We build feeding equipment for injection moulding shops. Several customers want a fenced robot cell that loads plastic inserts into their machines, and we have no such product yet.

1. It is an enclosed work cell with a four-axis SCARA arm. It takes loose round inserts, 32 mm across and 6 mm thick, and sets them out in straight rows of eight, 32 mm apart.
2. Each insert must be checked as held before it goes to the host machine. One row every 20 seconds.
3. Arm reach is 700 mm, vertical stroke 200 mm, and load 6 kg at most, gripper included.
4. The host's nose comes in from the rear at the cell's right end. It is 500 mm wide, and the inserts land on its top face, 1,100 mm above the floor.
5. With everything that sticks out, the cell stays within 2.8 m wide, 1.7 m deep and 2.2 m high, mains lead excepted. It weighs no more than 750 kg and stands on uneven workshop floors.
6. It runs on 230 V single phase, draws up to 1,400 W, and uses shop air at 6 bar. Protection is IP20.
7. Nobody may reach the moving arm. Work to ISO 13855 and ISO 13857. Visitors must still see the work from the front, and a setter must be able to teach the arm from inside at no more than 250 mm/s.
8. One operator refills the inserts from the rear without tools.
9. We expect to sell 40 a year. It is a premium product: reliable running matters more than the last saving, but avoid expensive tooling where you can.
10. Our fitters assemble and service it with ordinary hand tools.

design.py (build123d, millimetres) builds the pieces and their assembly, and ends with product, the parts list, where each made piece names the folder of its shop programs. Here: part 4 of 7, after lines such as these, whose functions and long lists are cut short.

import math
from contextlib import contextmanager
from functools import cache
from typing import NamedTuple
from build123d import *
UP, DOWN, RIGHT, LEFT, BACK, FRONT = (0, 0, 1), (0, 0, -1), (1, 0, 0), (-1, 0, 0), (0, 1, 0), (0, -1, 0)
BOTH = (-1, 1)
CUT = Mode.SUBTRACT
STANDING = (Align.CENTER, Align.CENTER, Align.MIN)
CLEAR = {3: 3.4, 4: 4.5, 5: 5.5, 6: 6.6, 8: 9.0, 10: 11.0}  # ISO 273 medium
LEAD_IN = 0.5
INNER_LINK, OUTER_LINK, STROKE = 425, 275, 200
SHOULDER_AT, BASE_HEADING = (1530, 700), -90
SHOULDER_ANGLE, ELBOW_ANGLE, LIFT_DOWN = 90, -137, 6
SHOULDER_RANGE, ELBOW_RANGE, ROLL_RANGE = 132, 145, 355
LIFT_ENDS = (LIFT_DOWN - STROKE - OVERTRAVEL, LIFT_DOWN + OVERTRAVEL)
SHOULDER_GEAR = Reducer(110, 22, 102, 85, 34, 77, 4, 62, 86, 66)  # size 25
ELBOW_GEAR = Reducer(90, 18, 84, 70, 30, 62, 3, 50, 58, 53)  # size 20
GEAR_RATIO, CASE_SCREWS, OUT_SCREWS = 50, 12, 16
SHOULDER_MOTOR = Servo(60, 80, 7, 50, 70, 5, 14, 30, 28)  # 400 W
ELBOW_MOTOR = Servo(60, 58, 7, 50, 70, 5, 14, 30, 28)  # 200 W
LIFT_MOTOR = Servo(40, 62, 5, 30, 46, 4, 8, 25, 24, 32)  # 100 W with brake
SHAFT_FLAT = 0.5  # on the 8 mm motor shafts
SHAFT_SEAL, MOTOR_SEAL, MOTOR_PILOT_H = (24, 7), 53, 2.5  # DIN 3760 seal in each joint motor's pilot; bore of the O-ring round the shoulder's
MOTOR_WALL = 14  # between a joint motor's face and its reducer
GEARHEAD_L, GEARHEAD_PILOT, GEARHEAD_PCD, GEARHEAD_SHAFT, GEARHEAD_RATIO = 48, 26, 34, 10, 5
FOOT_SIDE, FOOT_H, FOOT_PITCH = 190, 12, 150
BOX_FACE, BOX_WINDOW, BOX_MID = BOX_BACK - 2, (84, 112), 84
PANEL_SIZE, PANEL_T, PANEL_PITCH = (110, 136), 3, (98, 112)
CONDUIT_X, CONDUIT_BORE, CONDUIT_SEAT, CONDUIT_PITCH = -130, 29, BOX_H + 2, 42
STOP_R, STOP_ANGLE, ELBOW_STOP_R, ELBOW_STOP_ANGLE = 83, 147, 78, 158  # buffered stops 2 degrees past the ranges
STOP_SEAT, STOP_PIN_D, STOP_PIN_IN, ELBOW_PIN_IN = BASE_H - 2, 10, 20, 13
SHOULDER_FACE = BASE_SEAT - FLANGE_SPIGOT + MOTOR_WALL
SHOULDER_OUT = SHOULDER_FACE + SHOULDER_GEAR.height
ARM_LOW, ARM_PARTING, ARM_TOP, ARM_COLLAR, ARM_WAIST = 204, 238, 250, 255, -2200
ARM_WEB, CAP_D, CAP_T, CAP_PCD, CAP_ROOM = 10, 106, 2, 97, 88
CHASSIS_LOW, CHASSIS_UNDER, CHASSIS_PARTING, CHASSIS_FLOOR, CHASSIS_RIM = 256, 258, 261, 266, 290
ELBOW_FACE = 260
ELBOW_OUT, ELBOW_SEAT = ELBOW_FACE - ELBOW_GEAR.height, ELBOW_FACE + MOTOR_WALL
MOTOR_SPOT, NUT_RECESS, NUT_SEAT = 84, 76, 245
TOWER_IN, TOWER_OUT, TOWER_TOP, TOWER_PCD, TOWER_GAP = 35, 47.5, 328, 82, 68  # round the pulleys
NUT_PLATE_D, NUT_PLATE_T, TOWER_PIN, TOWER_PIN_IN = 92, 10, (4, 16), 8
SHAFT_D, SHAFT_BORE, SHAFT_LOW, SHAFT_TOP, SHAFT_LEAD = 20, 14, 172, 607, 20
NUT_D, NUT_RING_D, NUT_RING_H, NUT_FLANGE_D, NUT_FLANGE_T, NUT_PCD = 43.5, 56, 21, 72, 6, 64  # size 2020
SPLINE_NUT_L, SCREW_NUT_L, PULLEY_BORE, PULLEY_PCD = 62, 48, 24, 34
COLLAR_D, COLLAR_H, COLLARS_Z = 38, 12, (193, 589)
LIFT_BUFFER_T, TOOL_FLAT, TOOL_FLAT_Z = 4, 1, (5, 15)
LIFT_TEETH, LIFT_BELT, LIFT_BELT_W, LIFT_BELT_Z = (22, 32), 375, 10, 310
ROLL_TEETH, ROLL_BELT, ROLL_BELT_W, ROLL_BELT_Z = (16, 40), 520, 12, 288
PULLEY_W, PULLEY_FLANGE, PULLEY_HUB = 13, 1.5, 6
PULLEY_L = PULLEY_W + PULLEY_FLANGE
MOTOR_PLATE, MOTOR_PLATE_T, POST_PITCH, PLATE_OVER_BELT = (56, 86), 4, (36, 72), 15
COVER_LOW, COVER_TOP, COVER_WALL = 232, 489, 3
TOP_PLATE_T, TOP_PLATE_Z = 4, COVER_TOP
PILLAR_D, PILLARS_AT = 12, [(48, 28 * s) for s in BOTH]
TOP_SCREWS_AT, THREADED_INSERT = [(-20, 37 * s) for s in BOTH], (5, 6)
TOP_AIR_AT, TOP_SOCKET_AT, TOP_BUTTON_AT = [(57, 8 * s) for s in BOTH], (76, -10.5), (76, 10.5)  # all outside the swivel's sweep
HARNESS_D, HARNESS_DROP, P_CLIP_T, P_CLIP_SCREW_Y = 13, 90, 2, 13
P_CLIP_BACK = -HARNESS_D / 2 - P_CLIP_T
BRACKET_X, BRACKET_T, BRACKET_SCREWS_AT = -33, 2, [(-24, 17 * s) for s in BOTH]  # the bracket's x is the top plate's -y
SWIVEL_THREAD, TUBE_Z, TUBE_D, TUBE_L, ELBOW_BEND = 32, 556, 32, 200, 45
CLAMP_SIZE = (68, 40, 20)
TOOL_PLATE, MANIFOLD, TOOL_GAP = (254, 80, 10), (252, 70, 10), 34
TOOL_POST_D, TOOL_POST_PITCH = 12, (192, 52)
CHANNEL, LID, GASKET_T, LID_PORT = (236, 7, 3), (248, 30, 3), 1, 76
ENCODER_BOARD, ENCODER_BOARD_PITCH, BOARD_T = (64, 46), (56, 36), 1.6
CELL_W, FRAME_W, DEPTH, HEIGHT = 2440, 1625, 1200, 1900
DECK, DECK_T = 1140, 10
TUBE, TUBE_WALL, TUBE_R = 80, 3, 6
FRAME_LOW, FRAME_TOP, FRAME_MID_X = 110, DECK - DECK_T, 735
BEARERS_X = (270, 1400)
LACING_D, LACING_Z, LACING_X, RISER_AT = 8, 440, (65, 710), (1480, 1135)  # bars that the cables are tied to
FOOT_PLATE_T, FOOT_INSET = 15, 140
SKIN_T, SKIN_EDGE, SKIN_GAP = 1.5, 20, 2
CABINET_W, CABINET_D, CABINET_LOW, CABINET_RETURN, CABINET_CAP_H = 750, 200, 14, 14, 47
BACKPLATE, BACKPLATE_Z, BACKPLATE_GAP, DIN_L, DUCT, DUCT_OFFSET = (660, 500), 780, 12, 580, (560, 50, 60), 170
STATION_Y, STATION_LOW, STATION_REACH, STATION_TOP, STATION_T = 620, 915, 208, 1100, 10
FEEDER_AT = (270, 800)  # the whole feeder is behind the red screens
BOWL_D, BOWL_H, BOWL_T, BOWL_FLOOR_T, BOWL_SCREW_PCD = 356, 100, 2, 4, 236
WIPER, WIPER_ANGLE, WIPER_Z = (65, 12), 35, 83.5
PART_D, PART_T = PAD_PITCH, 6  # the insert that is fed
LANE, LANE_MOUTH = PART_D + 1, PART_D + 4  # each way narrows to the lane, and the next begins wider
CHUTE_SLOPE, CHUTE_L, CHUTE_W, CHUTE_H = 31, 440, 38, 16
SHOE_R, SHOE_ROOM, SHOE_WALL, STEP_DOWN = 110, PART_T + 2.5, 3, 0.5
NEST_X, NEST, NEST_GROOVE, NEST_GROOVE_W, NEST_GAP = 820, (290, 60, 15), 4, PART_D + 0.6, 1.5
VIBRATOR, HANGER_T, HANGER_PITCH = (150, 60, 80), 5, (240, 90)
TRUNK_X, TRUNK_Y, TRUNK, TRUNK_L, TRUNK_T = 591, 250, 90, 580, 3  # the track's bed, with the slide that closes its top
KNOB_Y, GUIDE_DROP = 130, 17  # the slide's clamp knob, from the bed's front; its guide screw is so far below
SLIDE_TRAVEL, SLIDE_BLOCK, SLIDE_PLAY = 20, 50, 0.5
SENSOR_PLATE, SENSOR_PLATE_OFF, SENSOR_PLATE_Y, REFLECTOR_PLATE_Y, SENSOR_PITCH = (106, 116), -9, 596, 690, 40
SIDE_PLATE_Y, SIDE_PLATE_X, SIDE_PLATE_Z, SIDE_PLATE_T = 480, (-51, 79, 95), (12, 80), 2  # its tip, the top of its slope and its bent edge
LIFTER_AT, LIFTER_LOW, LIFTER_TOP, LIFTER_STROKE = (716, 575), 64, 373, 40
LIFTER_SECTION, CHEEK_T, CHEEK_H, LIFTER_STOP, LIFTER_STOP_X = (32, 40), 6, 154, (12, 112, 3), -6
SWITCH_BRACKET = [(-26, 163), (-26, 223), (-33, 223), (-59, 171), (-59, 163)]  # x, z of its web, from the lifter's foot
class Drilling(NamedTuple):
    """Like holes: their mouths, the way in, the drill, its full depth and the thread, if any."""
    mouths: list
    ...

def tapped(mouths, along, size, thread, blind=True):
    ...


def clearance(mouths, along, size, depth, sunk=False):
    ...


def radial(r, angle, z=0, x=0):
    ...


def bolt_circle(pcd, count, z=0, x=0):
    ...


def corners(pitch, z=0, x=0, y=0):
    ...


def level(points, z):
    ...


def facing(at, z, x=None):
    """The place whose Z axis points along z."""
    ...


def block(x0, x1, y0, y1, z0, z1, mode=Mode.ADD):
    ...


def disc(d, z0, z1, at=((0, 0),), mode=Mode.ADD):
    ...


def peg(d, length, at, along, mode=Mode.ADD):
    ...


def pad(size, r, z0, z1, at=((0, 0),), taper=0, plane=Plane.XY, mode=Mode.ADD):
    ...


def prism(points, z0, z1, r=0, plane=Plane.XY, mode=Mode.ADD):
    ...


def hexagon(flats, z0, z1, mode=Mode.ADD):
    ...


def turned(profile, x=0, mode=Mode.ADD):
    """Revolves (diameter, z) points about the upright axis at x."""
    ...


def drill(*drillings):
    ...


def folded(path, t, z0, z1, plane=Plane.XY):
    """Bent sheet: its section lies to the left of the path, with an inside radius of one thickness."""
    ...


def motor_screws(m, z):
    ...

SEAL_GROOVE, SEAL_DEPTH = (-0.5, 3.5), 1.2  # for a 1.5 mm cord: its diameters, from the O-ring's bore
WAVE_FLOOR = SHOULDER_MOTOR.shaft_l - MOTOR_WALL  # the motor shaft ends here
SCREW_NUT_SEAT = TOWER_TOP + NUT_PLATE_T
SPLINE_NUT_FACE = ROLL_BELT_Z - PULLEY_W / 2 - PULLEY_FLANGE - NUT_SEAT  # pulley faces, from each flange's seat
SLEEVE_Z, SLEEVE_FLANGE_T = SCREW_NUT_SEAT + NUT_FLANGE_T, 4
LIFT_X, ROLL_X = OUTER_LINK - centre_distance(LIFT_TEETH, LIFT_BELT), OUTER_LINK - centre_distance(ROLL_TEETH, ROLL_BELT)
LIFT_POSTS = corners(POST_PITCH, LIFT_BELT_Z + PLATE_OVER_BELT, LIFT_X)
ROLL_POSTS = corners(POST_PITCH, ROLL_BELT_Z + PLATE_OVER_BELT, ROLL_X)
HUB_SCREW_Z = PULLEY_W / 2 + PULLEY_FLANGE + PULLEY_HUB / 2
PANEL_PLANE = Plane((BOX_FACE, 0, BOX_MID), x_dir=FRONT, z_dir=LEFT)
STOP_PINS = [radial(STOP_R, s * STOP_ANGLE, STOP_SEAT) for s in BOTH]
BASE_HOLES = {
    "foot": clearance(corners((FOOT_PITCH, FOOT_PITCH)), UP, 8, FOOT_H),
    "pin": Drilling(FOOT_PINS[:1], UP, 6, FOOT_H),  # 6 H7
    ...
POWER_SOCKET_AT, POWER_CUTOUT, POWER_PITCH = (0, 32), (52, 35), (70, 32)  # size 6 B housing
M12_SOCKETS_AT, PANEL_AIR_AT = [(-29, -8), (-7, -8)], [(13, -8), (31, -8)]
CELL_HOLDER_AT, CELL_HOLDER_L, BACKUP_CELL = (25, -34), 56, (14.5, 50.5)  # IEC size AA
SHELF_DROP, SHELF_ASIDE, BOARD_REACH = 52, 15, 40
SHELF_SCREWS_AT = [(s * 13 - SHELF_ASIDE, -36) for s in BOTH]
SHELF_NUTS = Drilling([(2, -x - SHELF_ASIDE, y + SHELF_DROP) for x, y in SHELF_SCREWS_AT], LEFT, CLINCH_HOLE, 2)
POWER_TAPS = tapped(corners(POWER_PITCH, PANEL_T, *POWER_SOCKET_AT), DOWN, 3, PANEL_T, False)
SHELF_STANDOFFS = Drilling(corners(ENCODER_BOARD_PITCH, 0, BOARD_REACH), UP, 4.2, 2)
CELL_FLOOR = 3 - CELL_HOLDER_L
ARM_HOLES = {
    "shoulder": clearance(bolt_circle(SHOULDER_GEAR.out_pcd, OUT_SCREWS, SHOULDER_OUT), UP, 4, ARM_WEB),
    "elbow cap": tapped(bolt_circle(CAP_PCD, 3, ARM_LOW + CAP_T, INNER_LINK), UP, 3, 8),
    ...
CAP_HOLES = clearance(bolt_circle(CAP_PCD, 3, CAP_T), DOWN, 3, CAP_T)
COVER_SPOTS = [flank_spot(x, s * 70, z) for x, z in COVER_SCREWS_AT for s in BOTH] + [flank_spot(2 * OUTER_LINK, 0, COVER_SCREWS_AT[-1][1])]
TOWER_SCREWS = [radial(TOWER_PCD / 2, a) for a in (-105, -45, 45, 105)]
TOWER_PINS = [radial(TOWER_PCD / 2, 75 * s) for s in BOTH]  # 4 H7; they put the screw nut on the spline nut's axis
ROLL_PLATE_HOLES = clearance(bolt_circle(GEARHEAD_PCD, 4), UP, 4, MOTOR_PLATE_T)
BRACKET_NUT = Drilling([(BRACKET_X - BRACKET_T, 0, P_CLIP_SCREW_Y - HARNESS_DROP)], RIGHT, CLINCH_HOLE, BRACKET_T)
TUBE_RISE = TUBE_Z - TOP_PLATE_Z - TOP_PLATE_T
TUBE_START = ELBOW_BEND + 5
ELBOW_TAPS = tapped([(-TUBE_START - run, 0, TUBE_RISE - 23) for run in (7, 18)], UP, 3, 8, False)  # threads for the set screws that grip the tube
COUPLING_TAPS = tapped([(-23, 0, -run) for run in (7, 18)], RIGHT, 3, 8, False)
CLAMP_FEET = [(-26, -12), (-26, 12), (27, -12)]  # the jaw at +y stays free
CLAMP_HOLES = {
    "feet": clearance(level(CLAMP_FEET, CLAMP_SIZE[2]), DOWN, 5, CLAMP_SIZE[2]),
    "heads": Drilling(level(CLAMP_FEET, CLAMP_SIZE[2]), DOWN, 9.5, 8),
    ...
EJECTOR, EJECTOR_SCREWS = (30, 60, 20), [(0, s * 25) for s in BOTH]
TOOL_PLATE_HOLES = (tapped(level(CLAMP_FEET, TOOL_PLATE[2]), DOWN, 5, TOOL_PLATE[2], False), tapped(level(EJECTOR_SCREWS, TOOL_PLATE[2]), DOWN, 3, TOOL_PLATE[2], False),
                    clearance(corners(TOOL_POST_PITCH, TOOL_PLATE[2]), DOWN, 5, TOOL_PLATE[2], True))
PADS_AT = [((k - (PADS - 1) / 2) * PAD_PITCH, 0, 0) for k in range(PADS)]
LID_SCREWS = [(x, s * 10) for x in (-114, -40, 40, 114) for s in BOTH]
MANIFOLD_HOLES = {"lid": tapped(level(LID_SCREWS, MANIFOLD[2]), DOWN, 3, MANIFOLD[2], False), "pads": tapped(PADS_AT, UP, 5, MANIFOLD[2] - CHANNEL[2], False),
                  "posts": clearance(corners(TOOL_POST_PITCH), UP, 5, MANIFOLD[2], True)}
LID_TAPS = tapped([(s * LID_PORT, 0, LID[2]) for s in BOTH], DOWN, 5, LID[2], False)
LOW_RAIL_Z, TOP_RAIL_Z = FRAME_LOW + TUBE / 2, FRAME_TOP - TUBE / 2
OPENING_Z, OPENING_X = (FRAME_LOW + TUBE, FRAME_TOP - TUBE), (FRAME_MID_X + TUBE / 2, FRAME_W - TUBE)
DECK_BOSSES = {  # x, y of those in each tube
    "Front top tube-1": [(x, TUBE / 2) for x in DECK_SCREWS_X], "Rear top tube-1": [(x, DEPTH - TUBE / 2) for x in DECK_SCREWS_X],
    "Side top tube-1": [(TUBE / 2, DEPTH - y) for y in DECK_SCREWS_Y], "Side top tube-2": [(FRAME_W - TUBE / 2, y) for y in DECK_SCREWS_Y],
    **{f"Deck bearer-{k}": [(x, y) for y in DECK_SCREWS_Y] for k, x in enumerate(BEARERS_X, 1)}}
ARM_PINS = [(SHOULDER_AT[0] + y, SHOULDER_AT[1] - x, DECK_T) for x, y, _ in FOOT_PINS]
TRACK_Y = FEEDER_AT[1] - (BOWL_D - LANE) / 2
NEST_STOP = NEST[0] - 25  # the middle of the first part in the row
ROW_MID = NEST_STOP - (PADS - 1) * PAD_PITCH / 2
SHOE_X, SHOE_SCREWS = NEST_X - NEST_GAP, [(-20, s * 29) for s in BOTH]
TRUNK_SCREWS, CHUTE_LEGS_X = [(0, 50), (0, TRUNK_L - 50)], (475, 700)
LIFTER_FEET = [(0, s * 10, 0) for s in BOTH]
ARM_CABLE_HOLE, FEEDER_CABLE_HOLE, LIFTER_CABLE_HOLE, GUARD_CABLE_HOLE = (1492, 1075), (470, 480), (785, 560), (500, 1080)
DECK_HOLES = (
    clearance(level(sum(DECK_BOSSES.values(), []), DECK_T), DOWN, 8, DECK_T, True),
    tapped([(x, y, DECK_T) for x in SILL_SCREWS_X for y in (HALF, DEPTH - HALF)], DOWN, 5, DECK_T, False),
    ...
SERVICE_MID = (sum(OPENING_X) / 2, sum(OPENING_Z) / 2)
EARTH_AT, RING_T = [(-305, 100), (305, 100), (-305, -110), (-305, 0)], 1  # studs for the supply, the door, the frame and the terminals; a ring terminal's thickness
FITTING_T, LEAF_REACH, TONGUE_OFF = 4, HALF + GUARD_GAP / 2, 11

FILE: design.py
def make_bowl_wiper():
    """Sweeps a part that rides on another back into the bowl."""
    wall = 0.1 - BOWL_D / 2
    tip = radial(WIPER[0], WIPER_ANGLE - 90, x=wall)
    with BuildPart() as p:
        folded([(wall, 6), (wall, -6), (tip[0], tip[1] - 6)], SKIN_T, 0, WIPER[1])
    return p.part


# ---------------------------------------------------------------- track, nest and escapement
SHOE_FLOOR = NEST[2] - NEST_GROOVE + STEP_DOWN
CHUTE_PLACE = Pos(SHOE_X, TRACK_Y, DECK + SHOE_FLOOR + SHOE_R) * Rot(0, CHUTE_SLOPE, 0) * Pos(-0.5, 0, STEP_DOWN - SKIN_T - SHOE_R)
CHUTE_WINDOWS = Drilling([(-232, -CHUTE_W / 2, 6)], BACK, 5, CHUTE_W)
QUEUE_BEAM = (CHUTE_PLACE * Pos(CHUTE_WINDOWS.mouths[0])).position
# One beam passes over the chute's walls and finds a part that rides up; the other passes through them and finds the queue.
SENSORS_AT = [(QUEUE_BEAM.X + dx, QUEUE_BEAM.Z) for dx in (SENSOR_PITCH, 0)]


def make_chute():
    with BuildPart() as p:
        folded([(-CHUTE_W / 2, CHUTE_H), (-CHUTE_W / 2, 0), (CHUTE_W / 2, 0), (CHUTE_W / 2, CHUTE_H)], SKIN_T, -CHUTE_L, 0, Plane.YZ)
        drill(CHUTE_WINDOWS)
    return p.part


def make_chute_leg(x):
    rise = math.tan(math.radians(CHUTE_SLOPE))
    top = CHUTE_PLACE.position.Z - DECK + (CHUTE_PLACE.position.X - x) * rise
    with BuildPart() as p:
        folded([(22, top - 22 * rise), (0, top), (0, 2), (-32, 2)], 2, -42, 16, Plane.XZ)
        disc(CLEAR[5], 0, 2, [(-20, 32)], CUT)
    return p.part


def make_reflector():
    with BuildPart() as p:
        pad((20, 12), 1, 0, 3)
    return p.part


def make_chute_shoe():
    """A covered bend that lays the parts level, one behind the other, and centres them on the nest; its outlet is at x = 0"""
    bend, half = Axis((0, 0, SHOE_FLOOR + SHOE_R), BACK), LANE_MOUTH / 2 + SHOE_WALL
    reach = SHOE_R * math.sin(math.radians(CHUTE_SLOPE))
    with BuildPart() as way:
        with BuildSketch(Plane.YZ):
            with Locations((0, SHOE_FLOOR + SHOE_ROOM / 2)):
                Rectangle(2 * half, SHOE_ROOM)
        revolve(axis=bend, revolution_arc=CHUTE_SLOPE)
        prism([(0, -LANE / 2), (0, LANE / 2), (-reach, LANE_MOUTH / 2), (-reach, -LANE_MOUTH / 2)], 0, SHOE_R, mode=Mode.INTERSECT)
    with BuildPart() as p:
        with BuildSketch(Plane.YZ):
            with Locations((0, SHOE_FLOOR + SHOE_ROOM / 2)):
                Rectangle(2 * half, SHOE_ROOM + 2 * SHOE_WALL)
        revolve(axis=bend, revolution_arc=CHUTE_SLOPE)
        pad((50, 72), 4, 0, FITTING_T, [(-25, 0)])
        prism([(0, 0), (0, SHOE_FLOOR - 1), (-50, SHOE_FLOOR + 10), (-50, 0)], -4, 4, plane=Plane.XZ)
        add(way.part, mode=CUT)
        disc(CLEAR[5] + 1, 0, FITTING_T, SHOE_SCREWS, CUT)
    return p.part


VIBRATOR_TAPS = (tapped(corners((120, 46)), DOWN, 5, 11.5, False), tapped(corners((110, 36), -VIBRATOR[2]), UP, 6, 14))
NEST_SENSORS_AT = [(s * (NEST_STOP - ROW_MID), 0) for s in BOTH]  # under the last and the first part of the row, from its middle
NEST_HOLES = (clearance([(ROW_MID + x, y, NEST[2]) for x, y, _ in VIBRATOR_TAPS[0].mouths], DOWN, 5, NEST[2], True),
              Drilling([(ROW_MID + x, y, NEST[2]) for x, y in NEST_SENSORS_AT], DOWN, 14, NEST[2]))


def make_nest_vibrator():
    """Hangs under the deck and shakes the nest, so that the row closes up against its stop; z = 0 is its top"""
    length, width, height = VIBRATOR
    with BuildPart() as p:
        pad(VIBRATOR, 3, -14, 0)
        pad(VIBRATOR, 3, -height, 22 - height)
        pad((70, width - 10), 6, 22 - height, -18)  # magnet and counterweight
        for x in (-60, 60):  # leaf springs
            prism([(x + 2, 22 - height), (x + 8, 22 - height), (x - 2, -14), (x - 8, -14)], -20, 20, plane=Plane.XZ)
        drill(*VIBRATOR_TAPS)
    return p.part


def make_vibrator_hanger():
    """z = 0 is the deck's top"""
    wall, tip = VIBRATOR[0] / 2 + 10, HANGER_PITCH[0] / 2 + 14
    half = [(wall, -VIBRATOR[2]), (wall, -DECK_T), (tip, -DECK_T)]
    with BuildPart() as p:
        folded(half[::-1] + [(-x, z) for x, z in half], HANGER_T, -HANGER_PITCH[1] / 2 - 12, HANGER_PITCH[1] / 2 + 12, Plane.XZ)
        disc(CLEAR[6] + 1, -2 * VIBRATOR[2], 0, corners(HANGER_PITCH) + VIBRATOR_TAPS[1].mouths, CUT)
        disc(12.2, -VIBRATOR[2], 0, NEST_SENSORS_AT, CUT)
    return p.part


def nest_groove():
    """The floor of the groove, with its flared mouth; it runs out past the rail's end."""
    side = [(-25, LANE_MOUTH / 2), (0, LANE_MOUTH / 2), (16, NEST_GROOVE_W / 2), (NEST_STOP, NEST_GROOVE_W / 2)]
    with BuildSketch(Plane.XY.offset(NEST[2] - NEST_GROOVE)) as floor:
        with BuildLine():
            walls = Polyline(*side[::-1], *[(x, -y) for x, y in side])
            ThreePointArc(walls @ 1, (NEST_STOP + NEST_GROOVE_W / 2, 0), walls @ 0)
        make_face()
    return floor.sketch


def make_nest_rail():
    with BuildPart() as p:
        block(0, NEST[0], -NEST[1] / 2, NEST[1] / 2, 0, NEST[2])
        extrude(nest_groove(), NEST_GROOVE, dir=UP, mode=CUT)
        drill(*NEST_HOLES)
    return p.part


def make_insert():
    with BuildPart() as p:
        disc(PART_D - 0.1, 0, PART_T)
        chamfer(p.edges().filter_by(GeomType.CIRCLE), LEAD_IN)
    return p.part


BED_H = TRUNK - TRUNK_T
KNOB_Z, SLIDE_BLOCK_L = BED_H - SLIDE_BLOCK / 2, TRUNK - 2 * TRUNK_T - SLIDE_PLAY
PLATE_SCREWS, SLIDE_SCREWS = [(s * 25, -22) for s in BOTH], [(s * 20, KNOB_Y, TRUNK_T) for s in BOTH]
SLIDE_PLATES = {"Side plate": (SIDE_PLATE_Y, 1), "Sensor plate": (SENSOR_PLATE_Y, 1), "Reflector plate": (REFLECTOR_PLATE_Y, -1)}  # y; -1 if its foot points back
SLIDE_HOLES = (clearance(SLIDE_SCREWS, DOWN, 4, TRUNK_T, True),
               tapped([(x, at + way * y - TRUNK_Y, TRUNK_T) for at, way in SLIDE_PLATES.values() for x, y in PLATE_SCREWS], DOWN, 5, TRUNK_T, False))
SLIDE_BLOCK_TAPS = (tapped([(0, 0, 0)], UP, 6, 12), tapped([(0, GUIDE_DROP, 0)], UP, 5, 11),
                    tapped([(0, -SLIDE_BLOCK / 2, TRUNK / 2 - TRUNK_T - x) for x, _, _ in SLIDE_SCREWS], BACK, 4, 11))


def make_track_bed():
    """A channel across the chute; the knob and the guide screw run in the slots of its right wall."""
    half, middle = TRUNK / 2, KNOB_Y - SLIDE_TRAVEL / 2
    with BuildPart() as p:
        folded([(-half, BED_H), (-half, 0), (half, 0), (half, BED_H)], TRUNK_T, TRUNK_T - TRUNK_L, -TRUNK_T, Plane.XZ)
        for size, z in (((SLIDE_TRAVEL + 8, 7), KNOB_Z), ((SLIDE_TRAVEL + 6, 6.6), KNOB_Z - GUIDE_DROP)):
            pad(size, 2.5, 0, half, [(middle, z)], plane=Plane.YZ, mode=CUT)
        disc(CLEAR[5] + 1, 0, TRUNK_T, TRUNK_SCREWS, CUT)
    return p.part


def make_bed_end():
    with BuildPart() as p:
        block(-TRUNK / 2, TRUNK / 2, 0, BED_H, 0, TRUNK_T)
        fillet(p.edges().filter_by(Axis.Z).group_by(Axis.Y)[0], 2 * TRUNK_T)
    return p.part


def make_track_slide():
    """Carries sensors, reflectors and side plate, and is set to the chute of each product."""
    with BuildPart() as p:
        pad((TRUNK, TRUNK_L), 2, 0, TRUNK_T, [(0, TRUNK_L / 2)])
        drill(*SLIDE_HOLES)
    return p.part


def make_slide_block():
    """Guides the slide between the bed's walls, and the knob draws it against the right one; its own y points down"""
    with BuildPart() as p:
        Box(SLIDE_BLOCK, SLIDE_BLOCK, SLIDE_BLOCK_L, align=STANDING)
        drill(*SLIDE_BLOCK_TAPS)
    return p.part


def make_tube_plug():
    with BuildPart() as p:
        pad((TUBE - 2 * TUBE_WALL,) * 2, TUBE_R - TUBE_WALL, -15, 0)
        pad((TUBE - 2 * TUBE_WALL - 4,) * 2, 1, -15, -3, mode=CUT)
    return p.part


def make_star_knob():
    with BuildPart() as p:
        turned([(0, -12), (6, -12), (6, 0), (13, 0), (13, 7), (25, 9), (25, 16), (0, 16)])
        disc(7, 0, 16, bolt_circle(28, 6), CUT)
    return p.part


def upright_plate(off):
    folded([(-36, 0), (0, 0), (0, SENSOR_PLATE[1])], TRUNK_T, off - SENSOR_PLATE[0] / 2, off + SENSOR_PLATE[0] / 2, Plane.YZ)


def make_sensor_plate():
    with BuildPart() as p:
        upright_plate(SENSOR_PLATE_OFF)
        fillet(p.edges().filter_by(Axis.Y).group_by(Axis.Z)[-1], 10)
        disc(CLEAR[5], 0, TRUNK_T, PLATE_SCREWS, CUT)
        drill(Drilling([(x - TRUNK_X, 0, z - DECK - TRUNK) for x, z in SENSORS_AT], FRONT, 12.2, TRUNK_T))
    return p.part


def make_reflector_plate():
    with BuildPart() as p:
        upright_plate(-SENSOR_PLATE_OFF)
        fillet(p.edges().filter_by(Axis.Y).group_by(Axis.Z)[-1], 10)
        disc(CLEAR[5], 0, TRUNK_T, PLATE_SCREWS, CUT)
    return p.part


def make_side_plate():
    """Shields the sensors' leads, which run down behind its sloping edge, and the gate."""
    (tip, ridge, edge), (low, high), t = SIDE_PLATE_X, SIDE_PLATE_Z, SIDE_PLATE_T
    with BuildPart() as p:
        folded([(-32, 0), (0, 0), (0, low)], t, -TRUNK / 2, TRUNK / 2, Plane.YZ)
        prism([(tip, low), (ridge, low), (ridge, high), (tip, low + t)], 0, t, plane=Plane.XZ)
        folded([(ridge, -t), (edge, -t), (edge, 20)], t, low, high)
        disc(CLEAR[5], 0, t, PLATE_SCREWS, CUT)
    return p.part


def make_track_sensor():
    with BuildPart() as p:
        disc(12, -22, 22)
        hexagon(17, 0, 4)
    return p.part


LIFTER_SIDE, LIFTER_FRONT = LIFTER_SECTION[0] / 2, -LIFTER_SECTION[1] / 2
CHEEK_SCREWS = [(-9, z, CHEEK_T) for z in (25, 50, 85, 135)]  # two into the foot, two into the slide
CHEEK_HOLES = clearance(CHEEK_SCREWS, DOWN, 5, CHEEK_T)
LIFTER_STOP_SCREWS = [(0, z, LIFTER_STOP[2]) for z in (12, 37)]
CARRIAGE_Z, CARRIAGE_H = 125, 50
CARRIAGE_TAPS = tapped([(0, 32, CARRIAGE_Z + z) for z in (15, 38)], FRONT, 4, 7)
HOME_SWITCH, HOME_SWITCH_AT, HOME_SOCKET = (28, 16, 10), (-31, 21, 173), (4, 30, 245)  # its face is 1 off the raised carriage's side
HOME_SWITCH_TAPS = tapped([(x, 0, 0) for x in (-9, 0)], DOWN, 3, HOME_SWITCH[2], False)
SWITCH_BRACKET_T, SWITCH_BRACKET_SCREWS = 2, [(-LIFTER_SIDE, -4, z) for z in (173, 197)]


def side_taps(screws):
    return [tapped([(s * LIFTER_SIDE, y, z) for y, z, _ in screws], (-s, 0, 0), 5, 10) for s in BOTH]


LIFTER_FOOT_TAPS = (tapped(LIFTER_FEET, UP, 5, 12), *side_taps(CHEEK_SCREWS[:2]), tapped([(LIFTER_STOP_X, LIFTER_FRONT, z) for _, z, _ in LIFTER_STOP_SCREWS], BACK, 4, 9))
LIFTER_TAPS = (*side_taps(CHEEK_SCREWS[2:]), tapped(SWITCH_BRACKET_SCREWS, RIGHT, 4, 8))


def make_lifter_foot():
    with BuildPart() as p:
        Box(*LIFTER_SECTION, LIFTER_LOW, align=STANDING)
        drill(*LIFTER_FOOT_TAPS)
    return p.part


def make_lifter_cheek():
    with BuildPart() as p:
        pad((LIFTER_SECTION[1], CHEEK_H - 1), 4, 0, CHEEK_T, [(0, (CHEEK_H + 1) / 2)])
        drill(CHEEK_HOLES)
    return p.part


def make_lifter_stop():
    """The lifter is pushed against it, and so stands plumb while the cheeks' screws are tightened."""
    width, height, t = LIFTER_STOP
    with BuildPart() as p:
        pad(LIFTER_STOP, width / 4, 0, t, [(0, height / 2 + 1)])
        disc(CLEAR[4], 0, t, LIFTER_STOP_SCREWS, CUT)
    return p.part


def make_switch_bracket():
    (x, y, z), (root, low), t = HOME_SWITCH_AT, SWITCH_BRACKET[0], SWITCH_BRACKET_T
    with BuildPart() as p:
        folded([(-LIFTER_SIDE, -12), (-LIFTER_SIDE, y), (root, y)], t, low, low + 44)
        prism(SWITCH_BRACKET, -y, t - y, plane=Plane.XZ)
        drill(clearance(SWITCH_BRACKET_SCREWS, LEFT, 4, t), clearance([(x + dx, y, z) for dx, _, _ in HOME_SWITCH_TAPS.mouths], FRONT, 3, t))
    return p.part


def make_home_switch():
    with BuildPart() as p:
        pad(HOME_SWITCH, 1, -HOME_SWITCH[2], 0)
        drill(HOME_SWITCH_TAPS)
    return p.part


def make_lifter_body():
    with BuildPart() as p:
        pad(LIFTER_SECTION, 2, LIFTER_LOW, 215)
        pad((44, 44), 4, 215, 281, [(4, 0)])
        pad((42, 42), 7, 281, LIFTER_TOP)
        for z in (223, 273):  # screws of the coupling's cover
            peg(6, 2, (-8, -22, z), FRONT)
        peg(8, 8, HOME_SOCKET, FRONT)
        low, high = CARRIAGE_Z - LIFTER_STROKE, CARRIAGE_Z + CARRIAGE_H
        block(-5, 5, 14, 20, low, high, CUT)
        block(-11, 11, 0, 14, low, high, CUT)
        drill(*LIFTER_TAPS)
    return p.part


def make_lifter_carriage():
    with BuildPart() as p:
        for half, y0, y1 in ((10.95, 0.05, 13.95), (4.95, 13, 21), (16, 20.5, 32)):
            block(-half, half, y0, y1, CARRIAGE_Z, CARRIAGE_Z + CARRIAGE_H)
        drill(CARRIAGE_TAPS)
    return p.part


def make_gate_finger():
    """Holds back the queue while the arm picks: the slide presses it on the part below it, or it bars an empty chute"""
    reach = TRACK_Y - LIFTER_AT[1] - 10
    with BuildPart() as p:
        folded([(32, CARRIAGE_Z + CARRIAGE_H - 3), (32, CARRIAGE_Z), (reach, CARRIAGE_Z), (reach, CARRIAGE_Z - 34)], 2, -8, 8, Plane.YZ)
        split(bisect_by=Plane((0, 0, CARRIAGE_Z - 27)).rotated((0, CHUTE_SLOPE, 0)))
        drill(clearance(CARRIAGE_TAPS.mouths, BACK, 4, 2))
    return p.part


# ---------------------------------------------------------------- where each copy goes, and when
HERE = Location()
OVER = Rot(180, 0, 0)
# The screws of the arm, its tool and the feeder go in with medium threadlocker.
SCREW_NORMS = {"Cap": "ISO4762", "Button": "ISO7380", "Sunk": "ISO10642", "Set": "ISO4026"}


def way_of(place, way=UP):
    return tuple(round(v, 6) for v in (place * Pos(way)).position - place.position)


def spot(place, point=(0, 0, 0)):
    return tuple(round(v, 3) for v in (place * Pos(point)).position)


class Plan:
    """Collects places, bodies, joins and the order of assembly as the copies are put in."""

    def __init__(self):
        self.places, self.bodies, self.joins, self.steps, self.screws_used, self.body = {}, {"frame": []}, [], [], {}, "frame"

    def copy(self, piece, place, body=None):
        self.places.setdefault(piece, []).append(place)
        name = f"{piece}-{len(self.places[piece])}"
        self.bodies.setdefault(body or self.body, []).append(name)
        return name

    def put(self, piece, place=HERE, way=None, travel=60, body=None, path=None, **joins):
        """One copy, from way or else along its own z; weld=[...] and the like join it to those copies."""
        name = self.copy(piece, place, body)
        self.steps.append({"put": [name], **({"path": path} if path else {"from": way or way_of(place), "travel": travel})})
        self.joins += [[name, other, how] for how, others in joins.items() for other in others]
        return name

    def unit(self, parts, way, travel=80):
        """The parts of one bought unit: (piece, place) or (piece, place, body)."""
        names = [self.copy(*part) for part in parts]
        self.steps.append({"put": names, "from": way, "travel": travel})
        return names

    def screws(self, kind, size, length, frame, seats, out=UP, body=None, travel=None):
        piece = f"{kind} screw M{size}x{length}"
        self.screws_used[piece] = {"bought": f"{SCREW_NORMS[kind]} M{size}x{length}"}
        return self.unit([(piece, frame * facing(p, out), body) for p in seats], way_of(frame, out), travel or length + 2)

    def twist_in(self, piece, place, **joins):
        """It drops into the slot and takes a quarter turn."""
        self.put(piece, place, **joins)
        self.steps[-1]["turn"] = {"at": spot(place), "axis": way_of(place), "angle": 90}

    def hammer_nuts(self, frame, seats, upright=False):
        for p in seats:
            self.twist_in("Hammer nut", frame * Pos(p[0], p[1], 0) * Rot(0, 0, 90 * upright))

    def fitting(self, piece, frame, seats, upright=False):
        self.hammer_nuts(frame, seats, upright)
        name = self.put(piece, frame)
        self.screws("Button", 5, 12, frame, level(seats, FITTING_T), travel=60)
        return name

    def through_wall(self, piece, place, thread, wall):
        name = self.put(piece, place, travel=30)
        self.put(f"Locknut M{thread}", place * Pos(0, 0, -wall) * OVER, travel=24)
        return name

    @contextmanager
    def bench(self, name, way=UP, travel=100, body=None, **how):
        """What is put in here is built aside and then fitted as one."""
        outer, self.steps = self.steps, []
        with self.on(body or self.body):
            yield
        outer += [{"group": name, "steps": self.steps}, {"put": [f"@{name}"], **(how or {"from": way, "travel": travel})}]
        self.steps = outer

    @contextmanager
    def on(self, body):
        outer, self.body = self.body, body
        yield
        self.body = outer


plan = Plan()
joints, stops = [], []


def hinge(name, on, moves, place, axis=UP, **more):
    joints.append({"name": name, "type": "hinge", "on": on, "moves": moves, "at": spot(place), "axis": axis, **more})


def slide(name, place, axis, travel, **more):
    """The body of that name runs back along axis on the frame."""
    joints.append({"name": name, "type": "slide", "on": "frame", "moves": name, "at": spot(place), "axis": axis, "range": [-travel, 0], **more})


def front_wall(x, z, y=0):
    """On a face that looks at the viewer: x to the right, y up."""
    return facing((x, y, z), FRONT, RIGHT)


def right_wall(y, z, x=FRAME_W + SKIN_T):
    return facing((x, y, z), RIGHT, BACK)


FRAME_EARTH, DOOR_EARTH = facing((TUBE, TUBE / 2, 340), RIGHT), facing((640, SKIN_T - CABINET_D, 880), BACK)


def fit_earth_boss(place, on):
    plan.put("Weld boss", place, travel=20, weld=[on])
    plan.screws("Button", 6, 10, place, [(0, 0, BACKPLATE_GAP + RING_T)])


def build_frame():
    sides, ends = (TUBE / 2, FRAME_W - TUBE / 2), (TUBE / 2, DEPTH - TUBE / 2)

    def side_tubes(piece, z, rails):
        return [plan.put(piece, facing((x, y, z), way, UP), UP, 90, weld=rails) for x, y, way in ((sides[0], DEPTH - TUBE, FRONT), (sides[1], TUBE, BACK))]

    low = [plan.put(piece, facing((0, y, LOW_RAIL_Z), RIGHT, UP), UP) for piece, y in zip(("Front low tube", "Rear low tube"), ends)]
    low_sides = side_tubes("Side low tube", LOW_RAIL_Z, low)
    top, feet, uprights = [], [], []
    for tube, piece, y in zip(low, ("Front top tube", "Rear top tube"), ends):
        posts = [plan.put("Corner tube", facing((x, y, OPENING_Z[0]), UP, out), weld=[tube]) for x, out in zip(sides, (LEFT, RIGHT))]
        posts.append(plan.put("Middle tube", Pos(FRAME_MID_X, y, OPENING_Z[0]), weld=[tube]))
        uprights.append(posts)
        top.append(plan.put(piece, facing((0, y, TOP_RAIL_Z), RIGHT, UP), UP, 90, weld=posts))
        for x in (FOOT_INSET, FRAME_W - FOOT_INSET):
            plan.put("Foot plate", Pos(x, y, FRAME_LOW - FOOT_PLATE_T), DOWN, 30, weld=[tube])
            feet.append(Pos(x, y, 0))
    for x, posts in zip(LACING_X, list(zip(*uprights))[::2]):
        plan.put("Level lacing bar", facing((x, TUBE, LACING_Z), BACK), LEFT, 90, weld=posts)
    plan.put("Upright lacing bar", Pos(*RISER_AT, OPENING_Z[0]), FRONT, weld=[low[1], top[1]])
    station = plan.put("Station tube", Pos(sides[1], STATION_Y, OPENING_Z[0]), weld=low_sides[1:])
    plan.joins.append([side_tubes("Side top tube", TOP_RAIL_Z, top)[1], station, "weld"])
    for x in BEARERS_X:
        plan.put("Deck bearer", facing((x, TUBE, TOP_RAIL_Z), BACK, UP), UP, 90, weld=top)
    for tube, spots in DECK_BOSSES.items():
        for at in spots:
            plan.put("Deck boss", Pos(*at, OPENING_Z[1]), travel=90, weld=[tube])
    plan.put("Keeper", facing((SERVICE_MID[0], SKIN_EDGE, OPENING_Z[1]), RIGHT, DOWN), DOWN, weld=top[:1])
    fit_earth_boss(FRAME_EARTH, uprights[0][0])
    for foot in feet:
        plan.put("Nut M16", foot * Pos(0, 0, FRAME_LOW - FOOT_PLATE_T) * OVER)
        plan.put("Machine foot", foot, DOWN)
    for tube, y in zip(low, ends):
        for x, out in ((0, LEFT), (FRAME_W, RIGHT)):
            plan.put("Tube plug", facing((x, y, LOW_RAIL_Z), out, UP), press=[tube])
    on_deck = Pos(0, 0, FRAME_TOP)
    deck = plan.put("Deck", on_deck)
    plan.screws("Sunk", 8, 25, on_deck, DECK_HOLES[0].mouths)
    for at in (FEEDER_CABLE_HOLE, LIFTER_CABLE_HOLE, GUARD_CABLE_HOLE):
        plan.put("Cable bush", Pos(*at, DECK), press=[deck])
    plan.put("Large cable bush", Pos(*ARM_CABLE_HOLE, DECK), press=[deck])
    for x, y, _ in ARM_PINS:
        plan.put("Foot dowel", Pos(x, y, DECK - 8), press=[deck])


BASE = Pos(*SHOULDER_AT, DECK) * Rot(0, 0, BASE_HEADING)
INNER = BASE * Rot(0, 0, SHOULDER_ANGLE)
FORE = INNER * Pos(INNER_LINK, 0, 0) * Rot(0, 0, ELBOW_ANGLE)
NOSE = FORE * Pos(OUTER_LINK, 0, 0)
QUILL = NOSE * Rot(0, 0, -ELBOW_ANGLE)
PANEL = BASE * PANEL_PLANE.location
SHELF = BASE * Pos(BOX_FACE, SHELF_ASIDE, BOX_MID - SHELF_DROP)
TOP_PLATE = FORE * Pos(0, 0, TOP_PLATE_Z)
BRACKET = TOP_PLATE * Rot(0, 0, -90)
HARNESS_CLAMP = BRACKET * facing((BRACKET_X - P_CLIP_BACK, 0, -HARNESS_DROP), FRONT, RIGHT)
PILLAR_CLIP = FORE * Pos(*PILLARS_AT[1], 417)
SWIVEL = INNER * Pos(INNER_LINK, 0, TOP_PLATE_Z + TOP_PLATE_T)
TOOL = QUILL * Pos(0, 0, SHAFT_LOW - TOOL_PLATE[2])
PAD_BAR = TOOL * Pos(0, 0, -TOOL_GAP - MANIFOLD[2])
PAD_LID = PAD_BAR * Pos(0, 0, MANIFOLD[2] + 0.8 * GASKET_T)
LIFT_PLATE, ROLL_PLATE = FORE * Pos(LIFT_X, 0, LIFT_POSTS[0][2]), FORE * Pos(ROLL_X, 0, ROLL_POSTS[0][2])
GEARHEAD = ROLL_PLATE * facing((0, 0, MOTOR_PLATE_T), DOWN, LEFT)
MOTORS = {"Shoulder": BASE * facing((0, 0, SHOULDER_FACE - MOTOR_WALL), UP, LEFT), "Elbow": FORE * facing((0, 0, ELBOW_SEAT), DOWN, RIGHT),
          "Lift": LIFT_PLATE * facing((0, 0, MOTOR_PLATE_T), DOWN, BACK), "Roll": GEARHEAD * Pos(0, 0, -GEARHEAD_L) * Rot(0, 0, 90)}


def servo_parts(axis):
    place = MOTORS[axis]
    seal = [(f"{axis} shaft seal", place)] if axis in ("Shoulder", "Elbow") else []
    return [(f"{axis} stator", place), (f"{axis} encoder", place), (f"{axis} rotor", place, f"{axis.lower()} rotor"), *seal]

def fit_reducer(axis, g, place, output, screw_length):
    """The unit is screwed down first; the oval wave generator goes in last, from the flexspline's toothed end, onto the keyed motor shaft."""
    rotor = f"{axis.lower()} rotor"
    plan.put(f"O-ring {g.case_seal}", place * Pos(0, 0, SEAL_DEPTH / 2))
    turn = Rot(0, 0, SHOULDER_ANGLE if axis == "Shoulder" else ELBOW_ANGLE)
    plan.unit([(f"{axis} flexspline", place), (f"{axis} crossed rollers", place), (f"{axis} circular spline", place * turn, output)], way_of(place))
    plan.screws("Cap", g.screw, screw_length, place, bolt_circle(g.case_pcd, CASE_SCREWS, g.case_h))
    plan.put(f"{axis} wave generator", MOTORS[axis] * Pos(0, 0, MOTOR_WALL), body=rotor)
    plan.screws("Cap", 5, 12, place, [(0, 0, WAVE_FLOOR + 4)], body=rotor)
    plan.put(f"O-ring {g.out_seal}", place * Pos(0, 0, g.height - SEAL_DEPTH / 2), body=output)
    hinge(rotor, plan.body, rotor, MOTORS[axis])


def fit_motor_pulley(axis, place, tip, body):
    plan.put(f"{axis} motor pulley", place, DOWN, 40, body)
    plan.screws("Set", 3, 5, place, [(tip + 5, 0, HUB_SCREW_Z)], RIGHT, body)


def build_arm_base():
    base = plan.put("Arm base", BASE)
    plan.screws("Cap", 8, 20, BASE, level(BASE_HOLES["foot"].mouths, FOOT_H))
    for x, y, z in STOP_PINS:
        pin = plan.put("Stop pin", BASE * Pos(x, y, z - STOP_PIN_IN), press=[base])  # all dowels are m6 in H7 with retaining compound
        plan.put("Shoulder buffer", BASE * Pos(x, y, z), press=[pin])
    flange, gear = BASE * Pos(0, 0, SHOULDER_FACE - MOTOR_WALL), BASE * Pos(0, 0, SHOULDER_FACE)
    with plan.bench("shoulder drive", UP, 150):  # it is lowered by the flange's bore
        plan.put("Motor flange", flange)
        plan.put(f"O-ring {MOTOR_SEAL}", flange * Pos(0, 0, SEAL_DEPTH / 2), DOWN)
        plan.unit(servo_parts("Shoulder"), DOWN)
        plan.screws("Cap", 5, 14, flange, motor_screws(SHOULDER_MOTOR, -SHOULDER_MOTOR.flange), DOWN)
    fit_reducer("Shoulder", SHOULDER_GEAR, gear, "inner arm", 40)
    plan.put("Conduit flange", BASE * Pos(CONDUIT_X, 0, CONDUIT_SEAT))
    plan.screws("Cap", 4, 10, BASE, level(BASE_HOLES["conduit"].mouths, CONDUIT_SEAT + 4))


def build_inner_arm():
    with plan.on("inner arm"):
        arm = plan.put("Inner arm", INNER)
        plan.screws("Cap", 4, 16, INNER, level(ARM_HOLES["shoulder"].mouths, SHOULDER_OUT + ARM_WEB))
        plan.screws("Cap", 10, 20, INNER, ARM_HOLES["dog"].mouths, DOWN)
        for at in ARM_HOLES["stops"].mouths:
            pin = plan.put("Elbow stop pin", INNER * Pos(at) * Pos(0, 0, -ELBOW_PIN_IN), press=[arm])
            plan.put("Elbow buffer", INNER * Pos(at), press=[pin])
        with plan.bench("forearm", UP, 120, "forearm"):
            build_forearm()
        plan.screws("Cap", 3, 16, INNER, level(ARM_HOLES["elbow"].mouths, ELBOW_OUT - ARM_WEB), DOWN)
        for cap in (INNER * Pos(0, 0, ARM_TOP - CAP_T), INNER * Pos(INNER_LINK, 0, ARM_LOW + CAP_T) * OVER):
            plan.put("Joint cap", cap)
            plan.screws("Button", 3, 8, cap, CAP_HOLES.mouths)


def build_forearm():
    chassis = plan.put("Forearm chassis", FORE)
    plan.put("Elbow stop pin", FORE * Pos(ELBOW_STOP_R, 0, CHASSIS_UNDER + ELBOW_PIN_IN) * OVER, press=[chassis])
    for at in level(TOWER_PINS, TOWER_TOP - TOWER_PIN_IN):
        plan.put("Tower dowel", NOSE * Pos(at), press=[chassis])
    plan.unit(servo_parts("Elbow"), UP)
    plan.screws("Cap", 5, 16, FORE, motor_screws(ELBOW_MOTOR, ELBOW_SEAT + ELBOW_MOTOR.flange))
    gear = FORE * Pos(0, 0, ELBOW_FACE) * OVER
    fit_reducer("Elbow", ELBOW_GEAR, gear, "inner arm", 25)

    lower, upper = NOSE * Pos(0, 0, NUT_SEAT), NOSE * Pos(0, 0, SCREW_NUT_SEAT) * OVER
    plan.unit([("Spline nut bearing", lower), ("Spline nut", QUILL * Pos(0, 0, NUT_SEAT), "spline nut")], DOWN)
    plan.screws("Cap", 4, 16, lower, bolt_circle(NUT_PCD, 6, -NUT_FLANGE_T), DOWN)
    pulley = QUILL * Pos(0, 0, NUT_SEAT + SPLINE_NUT_FACE)
    plan.put("Roll nut pulley", pulley, body="spline nut")
    plan.screws("Cap", 4, 16, pulley, bolt_circle(PULLEY_PCD, 4, PULLEY_L - 4.5), body="spline nut")
    plan.put("Roll belt", FORE * Pos(ROLL_X, 0, ROLL_BELT_Z))
    with plan.bench("roll drive"):
        plan.put("Roll motor plate", ROLL_PLATE)
        plan.unit([*servo_parts("Roll"), ("Roll gear case", GEARHEAD), ("Roll planet carrier", GEARHEAD, "roll pulley")], UP)
        plan.screws("Cap", 4, 10, ROLL_PLATE, ROLL_PLATE_HOLES.mouths, DOWN)
        fit_motor_pulley("Roll", FORE * facing((ROLL_X, 0, ROLL_BELT_Z), UP, LEFT), GEARHEAD_SHAFT / 2, "roll pulley")
    plan.screws("Cap", 4, 12, ROLL_PLATE, corners(POST_PITCH, MOTOR_PLATE_T))

    with plan.bench("screw spline", UP, 180):
        plan.put("Nut plate", NOSE * Pos(0, 0, TOWER_TOP))
        plan.unit([("Screw nut bearing", upper), ("Screw nut", upper, "screw nut"), ("Quill", QUILL * Pos(0, 0, SHAFT_LOW), "quill")], UP, 180)
        plan.put("Stop sleeve", NOSE * Pos(0, 0, SLEEVE_Z), UP, 270)
        plan.screws("Cap", 4, 20, NOSE, bolt_circle(NUT_PCD, 6, SLEEVE_Z + SLEEVE_FLANGE_T))
        plan.put("Lift belt", FORE * Pos(LIFT_X, 0, LIFT_BELT_Z), DOWN, 160)
        pulley = NOSE * Pos(0, 0, LIFT_BELT_Z + PULLEY_W / 2 - PULLEY_L)
        plan.put("Lift nut pulley", pulley, DOWN, 160, "screw nut")
        plan.screws("Cap", 4, 16, pulley, bolt_circle(PULLEY_PCD, 4, 4.5), DOWN, "screw nut")
    plan.screws("Cap", 4, 20, NOSE, level(TOWER_SCREWS, SCREW_NUT_SEAT))
    with plan.bench("lift drive"):
        plan.put("Lift motor plate", LIFT_PLATE)
        plan.unit([*servo_parts("Lift"), ("Lift brake", MOTORS["Lift"])], UP)
        plan.screws("Cap", 4, 10, LIFT_PLATE, motor_screws(LIFT_MOTOR, MOTOR_PLATE_T + LIFT_MOTOR.flange))
        fit_motor_pulley("Lift", FORE * facing((LIFT_X, 0, LIFT_BELT_Z), UP, BACK), LIFT_MOTOR.shaft_d / 2 - SHAFT_FLAT, "lift rotor")
    plan.screws("Cap", 4, 12, LIFT_PLATE, corners(POST_PITCH, MOTOR_PLATE_T))
    plan.screws("Set", 6, 20, FORE, level(PILLARS_AT, CHASSIS_RIM + 9))
    plan.unit([("Pillar", FORE * Pos(x, y, CHASSIS_RIM)) for x, y in PILLARS_AT], UP)
    plan.put("Pillar clip", PILLAR_CLIP, travel=80, clamp=["Pillar-2"])


def close_arm():
    on_top = TOP_PLATE * Pos(0, 0, TOP_PLATE_T)
    with plan.on("forearm"):
        cover = plan.put("Forearm cover", FORE, travel=400)
        for at in level(TOP_SCREWS_AT, COVER_TOP):
            plan.put("Threaded insert", FORE * Pos(at), press=[cover])
        for at, way in COVER_SPOTS:
            plan.screws("Button", 3, 10, FORE, [at], tuple(-Vector(way)))
        with plan.bench("top plate", path=[(0, 0, 18), way_of(BRACKET, (6, 0, 0)), (0, 0, 120)]):
            plan.put("Top plate", TOP_PLATE)
            for at in TOP_AIR_AT:
                plan.through_wall("Air bulkhead", on_top * Pos(at), 10, TOP_PLATE_T)
            plan.through_wall("Signal socket", on_top * Pos(TOP_SOCKET_AT), 12, TOP_PLATE_T)
            plan.through_wall("Brake button", on_top * Pos(TOP_BUTTON_AT), 12, TOP_PLATE_T)
            plan.unit([("Swivel socket", SWIVEL), ("Swivel elbow", SWIVEL, "swivel")], UP)
            plan.put(f"Locknut M{SWIVEL_THREAD}", TOP_PLATE * OVER)
            with plan.on("swivel"):
                coupling = SWIVEL * facing((-TUBE_START - TUBE_L, 0, TUBE_RISE), LEFT, UP)
                plan.put("Cable tube", coupling * Pos(0, 0, -TUBE_L), travel=30)
                plan.put("Conduit coupling", coupling)
                for place, taps in ((SWIVEL, ELBOW_TAPS), (coupling, COUPLING_TAPS)):
                    plan.screws("Set", 3, 5, place * Pos(Vector(taps.along) * 2), taps.mouths, tuple(-Vector(taps.along)), travel=12)
            bracket = plan.put("Cable bracket", BRACKET, DOWN)
            plan.put("Clinch nut", BRACKET * facing(BRACKET_NUT.mouths[0], LEFT), travel=10, press=[bracket])
            plan.screws("Button", 4, 6, BRACKET, level(BRACKET_SCREWS_AT, -BRACKET_T), DOWN)
            plan.put("Harness clamp", HARNESS_CLAMP, way_of(BRACKET, RIGHT), 20)
            plan.screws("Button", 4, 8, HARNESS_CLAMP, [(P_CLIP_BACK + P_CLIP_T, P_CLIP_SCREW_Y, 0)], RIGHT)
        plan.screws("Sunk", 4, 12, on_top, level(PILLARS_AT, 0))
        plan.steps[-1] = {"put": plan.steps[-1]["put"], "path": [(0, 0, 30), way_of(FORE, (120, 0, 0)), (0, 0, 100)]}  # the swivel is turned aside for the key
        plan.screws("Button", 4, 10, on_top, level(TOP_SCREWS_AT, 0))
    outside = PANEL * Pos(0, 0, PANEL_T)
    with plan.bench("connector panel", way_of(PANEL), 80):
        shelf = plan.put("Board shelf", SHELF)
        for at in SHELF_NUTS.mouths:
            plan.put("Clinch nut", SHELF * facing(at, RIGHT), travel=10, press=[shelf])
        for at in SHELF_STANDOFFS.mouths:
            plan.put("Standoff", SHELF * Pos(at), DOWN, 12, press=[shelf])
        plan.put("Encoder board", SHELF * Pos(BOARD_REACH, 0, 8))
        plan.screws("Button", 3, 8, SHELF, level(SHELF_STANDOFFS.mouths, 8 + BOARD_T))
        plan.put("Connector panel", PANEL)
        plan.screws("Button", 4, 8, outside, level(SHELF_SCREWS_AT, 0))
        plan.put("Motor socket", outside * Pos(POWER_SOCKET_AT))
        plan.screws("Button", 3, 8, outside, level(POWER_TAPS.mouths, 4))
        for at in M12_SOCKETS_AT:
            plan.through_wall("Signal socket", outside * Pos(at), 12, PANEL_T)
        for at in PANEL_AIR_AT:
            plan.through_wall("Air bulkhead", outside * Pos(at), 10, PANEL_T)
        holder = outside * Pos(CELL_HOLDER_AT)
        plan.put("Cell holder", holder)
        plan.put("Locknut M22", holder * Pos(0, 0, -PANEL_T) * OVER)
        plan.put("Backup cell", holder * Pos(0, 0, CELL_FLOOR))
        plan.put("Cell cap", holder)
    plan.screws("Button", 4, 10, outside, corners(PANEL_PITCH))


def build_tool():
    with plan.on("quill"):
        for z, way, inward in zip(COLLARS_Z, (DOWN, UP), (COLLAR_H, -LIFT_BUFFER_T)):
            collar = QUILL * Pos(0, 0, z) * Rot(0, 0, 180)
            plan.put("Lift buffer", collar * Pos(0, 0, inward), way, 45, press=["Quill-1"])
            plan.put("Stop collar", collar, way, 45, clamp=["Quill-1"])
            plan.screws("Cap", 4, 12, collar, [(14, 4, COLLAR_H / 2)], BACK)
        clamp = QUILL * Pos(0, 0, SHAFT_LOW)
        with plan.bench("tool", DOWN, 30):
            plan.put("Pad manifold", PAD_BAR)
            plan.put("Manifold gasket", PAD_BAR * Pos(0, 0, MANIFOLD[2] - 0.1 * GASKET_T))
            plan.put("Manifold lid", PAD_LID)
            plan.screws("Button", 3, 12, PAD_LID, level(LID_SCREWS, LID[2]))
            plan.unit([("Air elbow", PAD_LID * facing(at, UP, out)) for at, out in zip(LID_TAPS.mouths, (RIGHT, LEFT))], UP)
            plan.unit([("Suction pad", PAD_BAR * facing(at, DOWN)) for at in PADS_AT], DOWN)
            plan.unit([("Tool post", PAD_BAR * Pos(at)) for at in corners(TOOL_POST_PITCH, MANIFOLD[2])], UP)
            plan.screws("Sunk", 5, 20, PAD_BAR, MANIFOLD_HOLES["posts"].mouths, DOWN)
            with plan.bench("tool head"):
                plan.put("Tool plate", TOOL)
                plan.put("Ejector", TOOL, DOWN)
                plan.screws("Cap", 3, 30, TOOL, level(EJECTOR_SCREWS, -EJECTOR[2]), DOWN)
                plan.put("Tool clamp", clamp, clamp=["Quill-1"])
                plan.screws("Cap", 5, 20, clamp, level(CLAMP_FEET, CLAMP_SIZE[2] - CLAMP_HOLES["heads"].depth))
            plan.screws("Sunk", 5, 20, TOOL, TOOL_PLATE_HOLES[2].mouths)
        plan.screws("Set", 6, 12, clamp, [(TOOL_FLAT - SHAFT_D / 2 - 12, 0, CLAMP_SIZE[2] / 2)], LEFT, travel=30)
        plan.screws("Cap", 5, 35, clamp, CLAMP_HOLES["jaw"].mouths, BACK)


def build_arm():
    build_arm_base()
    build_inner_arm()
    close_arm()
    build_tool()
    # The ranges are the arm's own; in the cell its controller's safely monitored zone keeps the tool off the base and the guard.
    # The lift's range is from buffer to buffer; the controller uses the STROKE in its middle.
    hinge("shoulder", "frame", "inner arm", BASE * Pos(0, 0, SHOULDER_OUT), range=[s * SHOULDER_RANGE - SHOULDER_ANGLE for s in BOTH])
    hinge("elbow", "inner arm", "forearm", FORE * Pos(0, 0, ELBOW_OUT), range=[s * ELBOW_RANGE - ELBOW_ANGLE for s in BOTH])
    hinge("roll", "forearm", "spline nut", NOSE * Pos(0, 0, NUT_SEAT), range=[s * ROLL_RANGE for s in BOTH])
    joints.append({"name": "lift", "type": "slide", "on": "spline nut", "moves": "quill", "at": spot(NOSE, (0, 0, NUT_SEAT)), "axis": UP, "range": list(LIFT_ENDS)})
    stops.extend([{"joint": "lift", "at": LIFT_ENDS[1], "between": ["Lift buffer-1", "Spline nut-1"]},
                  {"joint": "lift", "at": LIFT_ENDS[0], "between": ["Lift buffer-2", "Stop sleeve-1"]}])
    hinge("screw nut", "forearm", "screw nut", NOSE * Pos(0, 0, SCREW_NUT_SEAT))
    hinge("lift rotor", "forearm", "lift rotor", MOTORS["Lift"])
    hinge("roll pulley", "forearm", "roll pulley", GEARHEAD)
    hinge("roll rotor", "forearm", "roll rotor", MOTORS["Roll"])
    hinge("swivel", "forearm", "swivel", SWIVEL, range=[s * ELBOW_RANGE + ELBOW_ANGLE for s in BOTH])


FEEDER, LIFTER, ROW = Pos(*FEEDER_AT, DECK), Pos(*LIFTER_AT, DECK), Pos(NEST_X + ROW_MID, TRACK_Y, DECK)
HOME = LIFTER * facing(HOME_SWITCH_AT, FRONT, RIGHT)
NEST_SENSORS = [ROW * facing(at, DOWN) for at in level(NEST_SENSORS_AT, -DECK_T - HANGER_T)]
